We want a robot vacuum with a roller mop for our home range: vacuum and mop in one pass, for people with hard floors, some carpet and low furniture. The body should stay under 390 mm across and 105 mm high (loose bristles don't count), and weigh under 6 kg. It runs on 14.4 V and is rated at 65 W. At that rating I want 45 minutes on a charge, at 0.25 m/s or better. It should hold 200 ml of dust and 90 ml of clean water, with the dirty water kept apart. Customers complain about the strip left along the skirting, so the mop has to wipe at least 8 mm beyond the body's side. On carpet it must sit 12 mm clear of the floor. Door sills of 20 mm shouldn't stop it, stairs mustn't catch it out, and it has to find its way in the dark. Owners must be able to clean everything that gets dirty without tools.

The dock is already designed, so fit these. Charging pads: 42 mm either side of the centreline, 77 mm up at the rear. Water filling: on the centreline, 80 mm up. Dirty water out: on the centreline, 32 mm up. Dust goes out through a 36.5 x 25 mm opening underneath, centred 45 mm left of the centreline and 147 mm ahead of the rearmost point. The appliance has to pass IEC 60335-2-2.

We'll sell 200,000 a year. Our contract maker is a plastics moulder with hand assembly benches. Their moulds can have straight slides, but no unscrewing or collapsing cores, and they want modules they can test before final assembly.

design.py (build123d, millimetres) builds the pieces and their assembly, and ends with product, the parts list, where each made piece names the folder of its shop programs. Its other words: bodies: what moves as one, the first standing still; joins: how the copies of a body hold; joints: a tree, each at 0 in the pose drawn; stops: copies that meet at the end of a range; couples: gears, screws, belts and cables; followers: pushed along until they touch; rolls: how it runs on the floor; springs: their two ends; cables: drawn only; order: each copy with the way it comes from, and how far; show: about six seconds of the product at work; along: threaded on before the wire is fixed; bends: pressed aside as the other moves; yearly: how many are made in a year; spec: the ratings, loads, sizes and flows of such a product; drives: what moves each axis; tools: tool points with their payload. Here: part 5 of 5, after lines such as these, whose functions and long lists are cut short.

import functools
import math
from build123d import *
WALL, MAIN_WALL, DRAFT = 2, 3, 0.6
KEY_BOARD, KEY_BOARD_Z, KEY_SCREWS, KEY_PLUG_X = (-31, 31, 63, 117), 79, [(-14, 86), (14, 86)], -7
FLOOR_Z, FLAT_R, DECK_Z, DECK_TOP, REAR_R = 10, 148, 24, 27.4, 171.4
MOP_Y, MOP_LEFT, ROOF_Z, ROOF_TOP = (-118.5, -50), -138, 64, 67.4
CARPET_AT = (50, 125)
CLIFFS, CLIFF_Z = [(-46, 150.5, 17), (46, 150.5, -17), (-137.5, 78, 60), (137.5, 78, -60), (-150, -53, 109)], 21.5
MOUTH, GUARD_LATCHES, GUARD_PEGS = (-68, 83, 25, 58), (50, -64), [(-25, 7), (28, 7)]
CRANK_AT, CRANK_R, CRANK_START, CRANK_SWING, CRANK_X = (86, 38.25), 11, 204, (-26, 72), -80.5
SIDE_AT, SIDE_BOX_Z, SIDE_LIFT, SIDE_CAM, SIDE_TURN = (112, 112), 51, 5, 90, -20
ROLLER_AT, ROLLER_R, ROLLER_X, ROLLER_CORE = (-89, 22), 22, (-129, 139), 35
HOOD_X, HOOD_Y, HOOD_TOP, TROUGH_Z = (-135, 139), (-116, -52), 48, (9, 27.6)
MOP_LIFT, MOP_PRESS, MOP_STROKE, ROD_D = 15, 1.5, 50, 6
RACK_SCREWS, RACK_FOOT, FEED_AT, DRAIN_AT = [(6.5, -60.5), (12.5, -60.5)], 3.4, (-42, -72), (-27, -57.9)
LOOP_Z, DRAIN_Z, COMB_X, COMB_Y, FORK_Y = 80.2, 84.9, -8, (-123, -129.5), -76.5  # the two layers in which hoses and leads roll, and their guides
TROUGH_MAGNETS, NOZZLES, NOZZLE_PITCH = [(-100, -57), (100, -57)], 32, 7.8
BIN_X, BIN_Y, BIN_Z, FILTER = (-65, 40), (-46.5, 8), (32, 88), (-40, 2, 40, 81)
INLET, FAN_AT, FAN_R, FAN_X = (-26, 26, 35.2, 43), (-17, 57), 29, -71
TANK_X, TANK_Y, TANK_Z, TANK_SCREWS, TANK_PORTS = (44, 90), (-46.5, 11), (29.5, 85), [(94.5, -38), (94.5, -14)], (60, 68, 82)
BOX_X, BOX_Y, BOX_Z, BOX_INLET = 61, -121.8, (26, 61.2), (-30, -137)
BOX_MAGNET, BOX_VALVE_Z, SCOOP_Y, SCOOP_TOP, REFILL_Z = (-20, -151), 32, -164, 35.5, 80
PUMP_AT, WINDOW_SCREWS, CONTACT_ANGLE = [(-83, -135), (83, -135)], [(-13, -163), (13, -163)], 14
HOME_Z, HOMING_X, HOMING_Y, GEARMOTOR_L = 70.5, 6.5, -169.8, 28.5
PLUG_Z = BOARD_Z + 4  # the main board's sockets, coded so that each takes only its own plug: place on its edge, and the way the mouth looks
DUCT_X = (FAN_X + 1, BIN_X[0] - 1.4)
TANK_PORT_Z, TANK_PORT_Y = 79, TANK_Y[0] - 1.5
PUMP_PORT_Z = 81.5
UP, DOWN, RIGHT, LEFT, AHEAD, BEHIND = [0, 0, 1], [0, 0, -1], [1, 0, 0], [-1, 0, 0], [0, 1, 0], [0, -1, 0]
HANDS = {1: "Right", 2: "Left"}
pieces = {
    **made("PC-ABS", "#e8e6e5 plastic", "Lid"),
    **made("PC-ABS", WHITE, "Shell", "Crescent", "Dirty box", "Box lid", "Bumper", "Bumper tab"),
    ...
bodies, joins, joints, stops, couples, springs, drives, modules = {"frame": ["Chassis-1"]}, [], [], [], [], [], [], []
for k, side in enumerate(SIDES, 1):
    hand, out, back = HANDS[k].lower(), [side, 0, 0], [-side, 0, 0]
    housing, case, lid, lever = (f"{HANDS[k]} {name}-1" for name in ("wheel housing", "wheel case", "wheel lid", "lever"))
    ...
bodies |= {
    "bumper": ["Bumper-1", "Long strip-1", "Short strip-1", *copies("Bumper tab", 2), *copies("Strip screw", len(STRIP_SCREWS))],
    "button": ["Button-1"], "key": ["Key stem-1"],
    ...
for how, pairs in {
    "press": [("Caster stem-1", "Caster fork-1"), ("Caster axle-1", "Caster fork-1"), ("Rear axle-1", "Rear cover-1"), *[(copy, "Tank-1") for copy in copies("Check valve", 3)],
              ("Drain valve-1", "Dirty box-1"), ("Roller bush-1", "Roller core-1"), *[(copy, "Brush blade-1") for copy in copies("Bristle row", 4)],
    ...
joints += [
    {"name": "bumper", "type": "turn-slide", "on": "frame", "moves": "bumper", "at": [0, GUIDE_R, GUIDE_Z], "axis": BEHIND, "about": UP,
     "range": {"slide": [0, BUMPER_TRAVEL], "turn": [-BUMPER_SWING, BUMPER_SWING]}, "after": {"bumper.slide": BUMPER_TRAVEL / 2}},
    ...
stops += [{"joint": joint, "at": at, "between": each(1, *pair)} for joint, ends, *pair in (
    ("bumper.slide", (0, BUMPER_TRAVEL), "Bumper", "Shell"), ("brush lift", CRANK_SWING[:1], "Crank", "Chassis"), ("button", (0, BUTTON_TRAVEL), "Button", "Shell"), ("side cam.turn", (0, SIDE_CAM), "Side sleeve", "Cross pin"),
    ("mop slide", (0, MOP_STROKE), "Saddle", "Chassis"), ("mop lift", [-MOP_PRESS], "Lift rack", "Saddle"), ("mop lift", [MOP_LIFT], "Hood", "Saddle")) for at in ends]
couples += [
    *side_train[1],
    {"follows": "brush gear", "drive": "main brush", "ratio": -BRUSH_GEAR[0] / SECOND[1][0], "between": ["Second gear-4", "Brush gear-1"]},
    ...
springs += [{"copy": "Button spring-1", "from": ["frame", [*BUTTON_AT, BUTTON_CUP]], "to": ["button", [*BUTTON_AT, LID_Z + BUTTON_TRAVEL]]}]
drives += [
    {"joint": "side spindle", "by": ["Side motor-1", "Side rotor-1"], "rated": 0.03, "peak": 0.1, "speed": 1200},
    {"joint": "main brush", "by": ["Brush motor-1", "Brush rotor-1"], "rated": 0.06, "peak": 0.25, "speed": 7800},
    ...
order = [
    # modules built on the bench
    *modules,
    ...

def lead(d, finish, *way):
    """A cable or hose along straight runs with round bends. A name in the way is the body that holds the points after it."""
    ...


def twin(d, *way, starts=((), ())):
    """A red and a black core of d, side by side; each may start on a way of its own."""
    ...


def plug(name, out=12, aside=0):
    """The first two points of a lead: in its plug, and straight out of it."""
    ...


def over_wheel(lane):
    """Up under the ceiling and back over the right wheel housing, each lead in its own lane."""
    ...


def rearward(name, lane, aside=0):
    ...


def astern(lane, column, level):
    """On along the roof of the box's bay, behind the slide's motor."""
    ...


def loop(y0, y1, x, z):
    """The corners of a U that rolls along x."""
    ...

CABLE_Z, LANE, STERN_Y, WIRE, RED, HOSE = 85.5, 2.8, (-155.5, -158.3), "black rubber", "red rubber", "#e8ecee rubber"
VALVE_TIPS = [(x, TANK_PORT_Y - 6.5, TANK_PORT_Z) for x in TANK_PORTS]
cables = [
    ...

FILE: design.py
    # to the rear: pumps, contacts, and the branches to homing sensors, box switch and level sensors
    lead(2, WIRE, *rearward("dock", 3, -2), *astern(3, 1, 2), (24, STERN_Y[1], 73.5), (24, -166, 77)),
    lead(2, RED, *rearward("dock", 4, 2), *astern(4, 0, 1), (-24, STERN_Y[0], 71.1), (-24, -166, 77)),
    lead(1.8, WIRE, *rearward("pumps", 5), *astern(5, 0, 0), (-54, STERN_Y[0], 68.7), (-60, -135, 68.7), (-70, -135, 69.5), (-70, -135, 60), (-74, -135, 55)),
    lead(1.4, WIRE, (104, -120, 68.7), (96, -120, 68.7), (95.5, -134, 62), (92, -135, 56)),
    lead(2, WIRE, *plug("rear", 12), (80, 15 + 6 * LANE, PLUG_Z), *over_wheel(6), *astern(6, 1, 0), (-54, STERN_Y[1], 68.7), (-67, -152, 69.5), (-66.5, -146, 62.4)),
    *[lead(1.2, WIRE, (x + 8, STERN_Y[1], 68.7), (x, STERN_Y[1], 68.7), (x, STERN_Y[1], REFILL_Z + 2), (x, HOMING_Y + 3, REFILL_Z + 2)) for x in (-HOMING_X, HOMING_X)],
    lead(1, WIRE, (-26, STERN_Y[1], 68.7), (-31, STERN_Y[1], 71.2), (-31, BOX_MAGNET[1], 71.2), (BOX_MAGNET[0] - 5, BOX_MAGNET[1], 69)),
    lead(1.2, WIRE, *plug("rear", 6, -3), (74, 58, PLUG_Z), (67, 40, 60), (67, TANK_Y[1] + 1.2, 60)),
    *twin(0.8, *rearward("speaker", 7), (129.6, -31, CABLE_Z), (158, -31, CABLE_Z), (158, -31, 60)),
    lead(1.6, WIRE, *plug("edge", 12), (40, 127, 80), (68, 121, 80), (80, 106, 80), (108, 76, 80), (108, 60, CABLE_Z), (112, 46, CABLE_Z), (133, 40, CABLE_Z), (133, -14, CABLE_Z), (157, -14, CABLE_Z), (157, -14, 60), (157, 8, 60), (160.5, 20, 60)),
    # at the front
    lead(2.4, WIRE, *plug("lidar"), (-21, 127, PLUG_Z)),
    lead(2, WIRE, *plug("camera", 18), (-34, 146, 72), (-34, 154, 72)),
    lead(2.4, WIRE, *plug("keys", 14), (-60, 129, 82), (KEY_PLUG_X, 129, 82), (KEY_PLUG_X, KEY_BOARD[3], 82)),
    lead(1.2, WIRE, *plug("front left", 5), (-54, 125, 75), (-54, 131.5, 75), (-54, 131.5, 68.5)),
    lead(1.2, WIRE, *plug("right floor", 10, -4.5), (50, 126, 75), (54, 131.5, 75), (54, 131.5, 68.5)),
    # floor sensors, which sit in the chassis
    lead(1.2, WIRE, *plug("front left", 7, -3), (-46, 133, 71), (-46, 133, 63.5), (-48, 110, 63.5), (-48, 110, 37), (-48, 128, 37), (-43, 140.5, 37), (*CLIFFS[0][:2], 37), (*CLIFFS[0][:2], CLIFF_Z + 11)),
    lead(1.2, WIRE, *plug("right floor", 10, -1.5), (44, 134, 72), (44, 134, 63.5), (47, 110, 63.5), (47, 110, 37), (59.7, 113, 37), (59.7, 134, 37), (43, 139, 37), (*CLIFFS[1][:2], 37), (*CLIFFS[1][:2], CLIFF_Z + 11)),
    lead(1.2, WIRE, *plug("right floor", 10, 1.5), (39, 134, 72), (39, 134, 63.5), (44, 110, 63.5), (44, 110, 33), (50, 114, 33), (*CARPET_AT, 33), (*CARPET_AT, FLOOR_Z + 11.5)),
    lead(1.2, WIRE, *plug("right floor", 6, 4.5), (38, 123, 76.5), (68, 118, 76.5), (78, 108, 76.5), (*CLIFFS[3][:2], 76.5), (*CLIFFS[3][:2], CLIFF_Z + 11)),
    lead(1.2, WIRE, *plug("left floor", 22, -2), (*CLIFFS[2][:2], PLUG_Z), (*CLIFFS[2][:2], CLIFF_Z + 11)),
    lead(1.2, WIRE, *plug("left floor", 10, 2), (-110, 76, 81), (-106, 56, CABLE_Z), (-134, -46.2, CABLE_Z), (-144, -46.2, 74), (-144, -46.2, 56), (*CLIFFS[4][:2], 44), (*CLIFFS[4][:2], CLIFF_Z + 11)),
    # Silicone hoses, 4 x 2.5 and 5 x 3: air to the tank and refill from the dock, each through a check valve; the tank's dip tube; water to the nozzles through a check valve that stops siphoning;
    # and dirty water from the trough to the box. Each is stretched over its barb, and drawn only to the tip
    lead(4, HOSE, (PUMP_AT[1][0] + 4, PUMP_AT[1][1] + 14, PUMP_PORT_Z), (PUMP_AT[1][0] + 4, -110, PUMP_PORT_Z), (TANK_PORTS[2], -72, TANK_PORT_Z), VALVE_TIPS[2]),
    lead(4, HOSE, (0, -164.5, REFILL_Z), (0, -136.5, 79), (18, -136.5, LOOP_Z + 0.2), (TANK_PORTS[1], -136.5, LOOP_Z), VALVE_TIPS[1]),
    lead(2, HOSE, (TANK_PORTS[0], TANK_PORT_Y + 3.6, TANK_PORT_Z), (TANK_PORTS[0], -34, TANK_PORT_Z), (TANK_PORTS[0], -34, TANK_Z[0] + 3)),
    lead(4, HOSE, VALVE_TIPS[0], (TANK_PORTS[0], COMB_Y[1], LOOP_Z), (32, COMB_Y[1], 83.3), (8, COMB_Y[1], 83.3), (-6, COMB_Y[1], LOOP_Z), (-16, COMB_Y[1], LOOP_Z), (-31, -120.5, LOOP_Z),
         *loop(-120.5, -96, -67, LOOP_Z), "saddle", (FEED_AT[0], -96, LOOP_Z), (*FEED_AT, LOOP_Z), "carriage", (*FEED_AT, HOOD_TOP + 5)),
    lead(5, HOSE, "carriage", (*DRAIN_AT, HOOD_TOP + 6), "saddle", (*DRAIN_AT, DRAIN_Z), (DRAIN_AT[0], -92.5, DRAIN_Z), *loop(-92.5, COMB_Y[0], 30, DRAIN_Z),
         "frame", (-26, COMB_Y[0], DRAIN_Z), (-44, -129.5, DRAIN_Z), (-60, PUMP_AT[0][1] + 4, PUMP_PORT_Z), (PUMP_AT[0][0] + 14, PUMP_AT[0][1] + 4, PUMP_PORT_Z)),
    lead(4, HOSE, (PUMP_AT[0][0] + 14, PUMP_AT[0][1] - 4, PUMP_PORT_Z), (-62, PUMP_AT[0][1] - 4, PUMP_PORT_Z), (-46, BOX_INLET[1], CABLE_Z), (*BOX_INLET, CABLE_Z), (*BOX_INLET, ROOF_TOP + 5.5)),
]

product = {
    "name": "Robot vacuum with roller mop",
    "yearly": 200000,
    "pieces": pieces, "bodies": bodies, "joins": joins, "joints": joints, "stops": stops, "couples": couples, "springs": springs, "drives": drives,
    "followers": [{"joint": joint, "between": pair, "toward": -1} for joint, *pair in (
        ("brush float", "Brush housing-1", "Crank-1"), ("side cam.slide", "Side sleeve-1", "Cross pin-1"), ("key", "Key stem-1", "Button-1"),
        *[(f"{hand.lower()} lever", f"{hand} lever-1", f"{hand} wheel housing-1") for hand in HANDS.values()])],
    "bends": [["Leaf spring-1", "Bumper-1"], ["Boot-1", "Bin-1"]],
    "rolls": {"along": AHEAD, "wheels": [["right wheel", "Tyre-1"], ["left wheel", "Tyre-2"], ["caster wheel", "Caster wheel-1"]]},
    "tools": [{"on": "Bin-1", "at": [sum(BIN_X) / 2, sum(BIN_Y) / 2, sum(BIN_Z) / 2], "payload_kg": 0.2}],
    "cables": cables, "order": order,
    "show": [{"move": {"roll": 200, "main brush": 1440, "side spindle": 720, "roller": 720, "lidar": 720, "fan": 2880}, "seconds": 2, "steady": True},
             {"move": {"roll": 350, "mop slide": MOP_STROKE, "main brush": 2880, "side spindle": 1440, "roller": 1440, "lidar": 1440, "fan": 5760}, "seconds": 1.7, "steady": True},
             {"move": {"roll": 400, "mop slide": 0, "roller": 1800, "lidar": 2160}, "seconds": 1.3},
             {"move": {"mop lift": MOP_LIFT, "brush lift": CRANK_SWING[1], "side cam.turn": SIDE_CAM}, "seconds": 1}],
    "spec": {"size": [351, 353, 95], "grams": 5300, "volts": 14.4, "watts": 65,
             # brush mouth to the bin's inlet flap, filter to exhaust, clean water to a nozzle, and dirty water out of the trough
             "flows": [{"of": "air", "in": [0, MOUTH[2] + 2, 5], "out": [0, BIN_Y[1] - 1.5, sum(INLET[2:]) / 2], "bore": 3},
                       {"of": "air", "in": [DUCT_X[0], *FAN_AT], "out": [-148, -50.3, 76], "bore": 3},
                       {"of": "water", "in": [*FEED_AT, HOOD_TOP + 4], "out": [sum(ROLLER_X) / 2 - 6.5 * NOZZLE_PITCH, FEED_AT[1], HOOD_TOP - WALL - 4], "bore": 0.5},
                       {"of": "water", "in": [*DRAIN_AT, TROUGH_Z[0] + 4.5], "out": [*DRAIN_AT, HOOD_TOP + 5], "bore": 2.5}]},
}
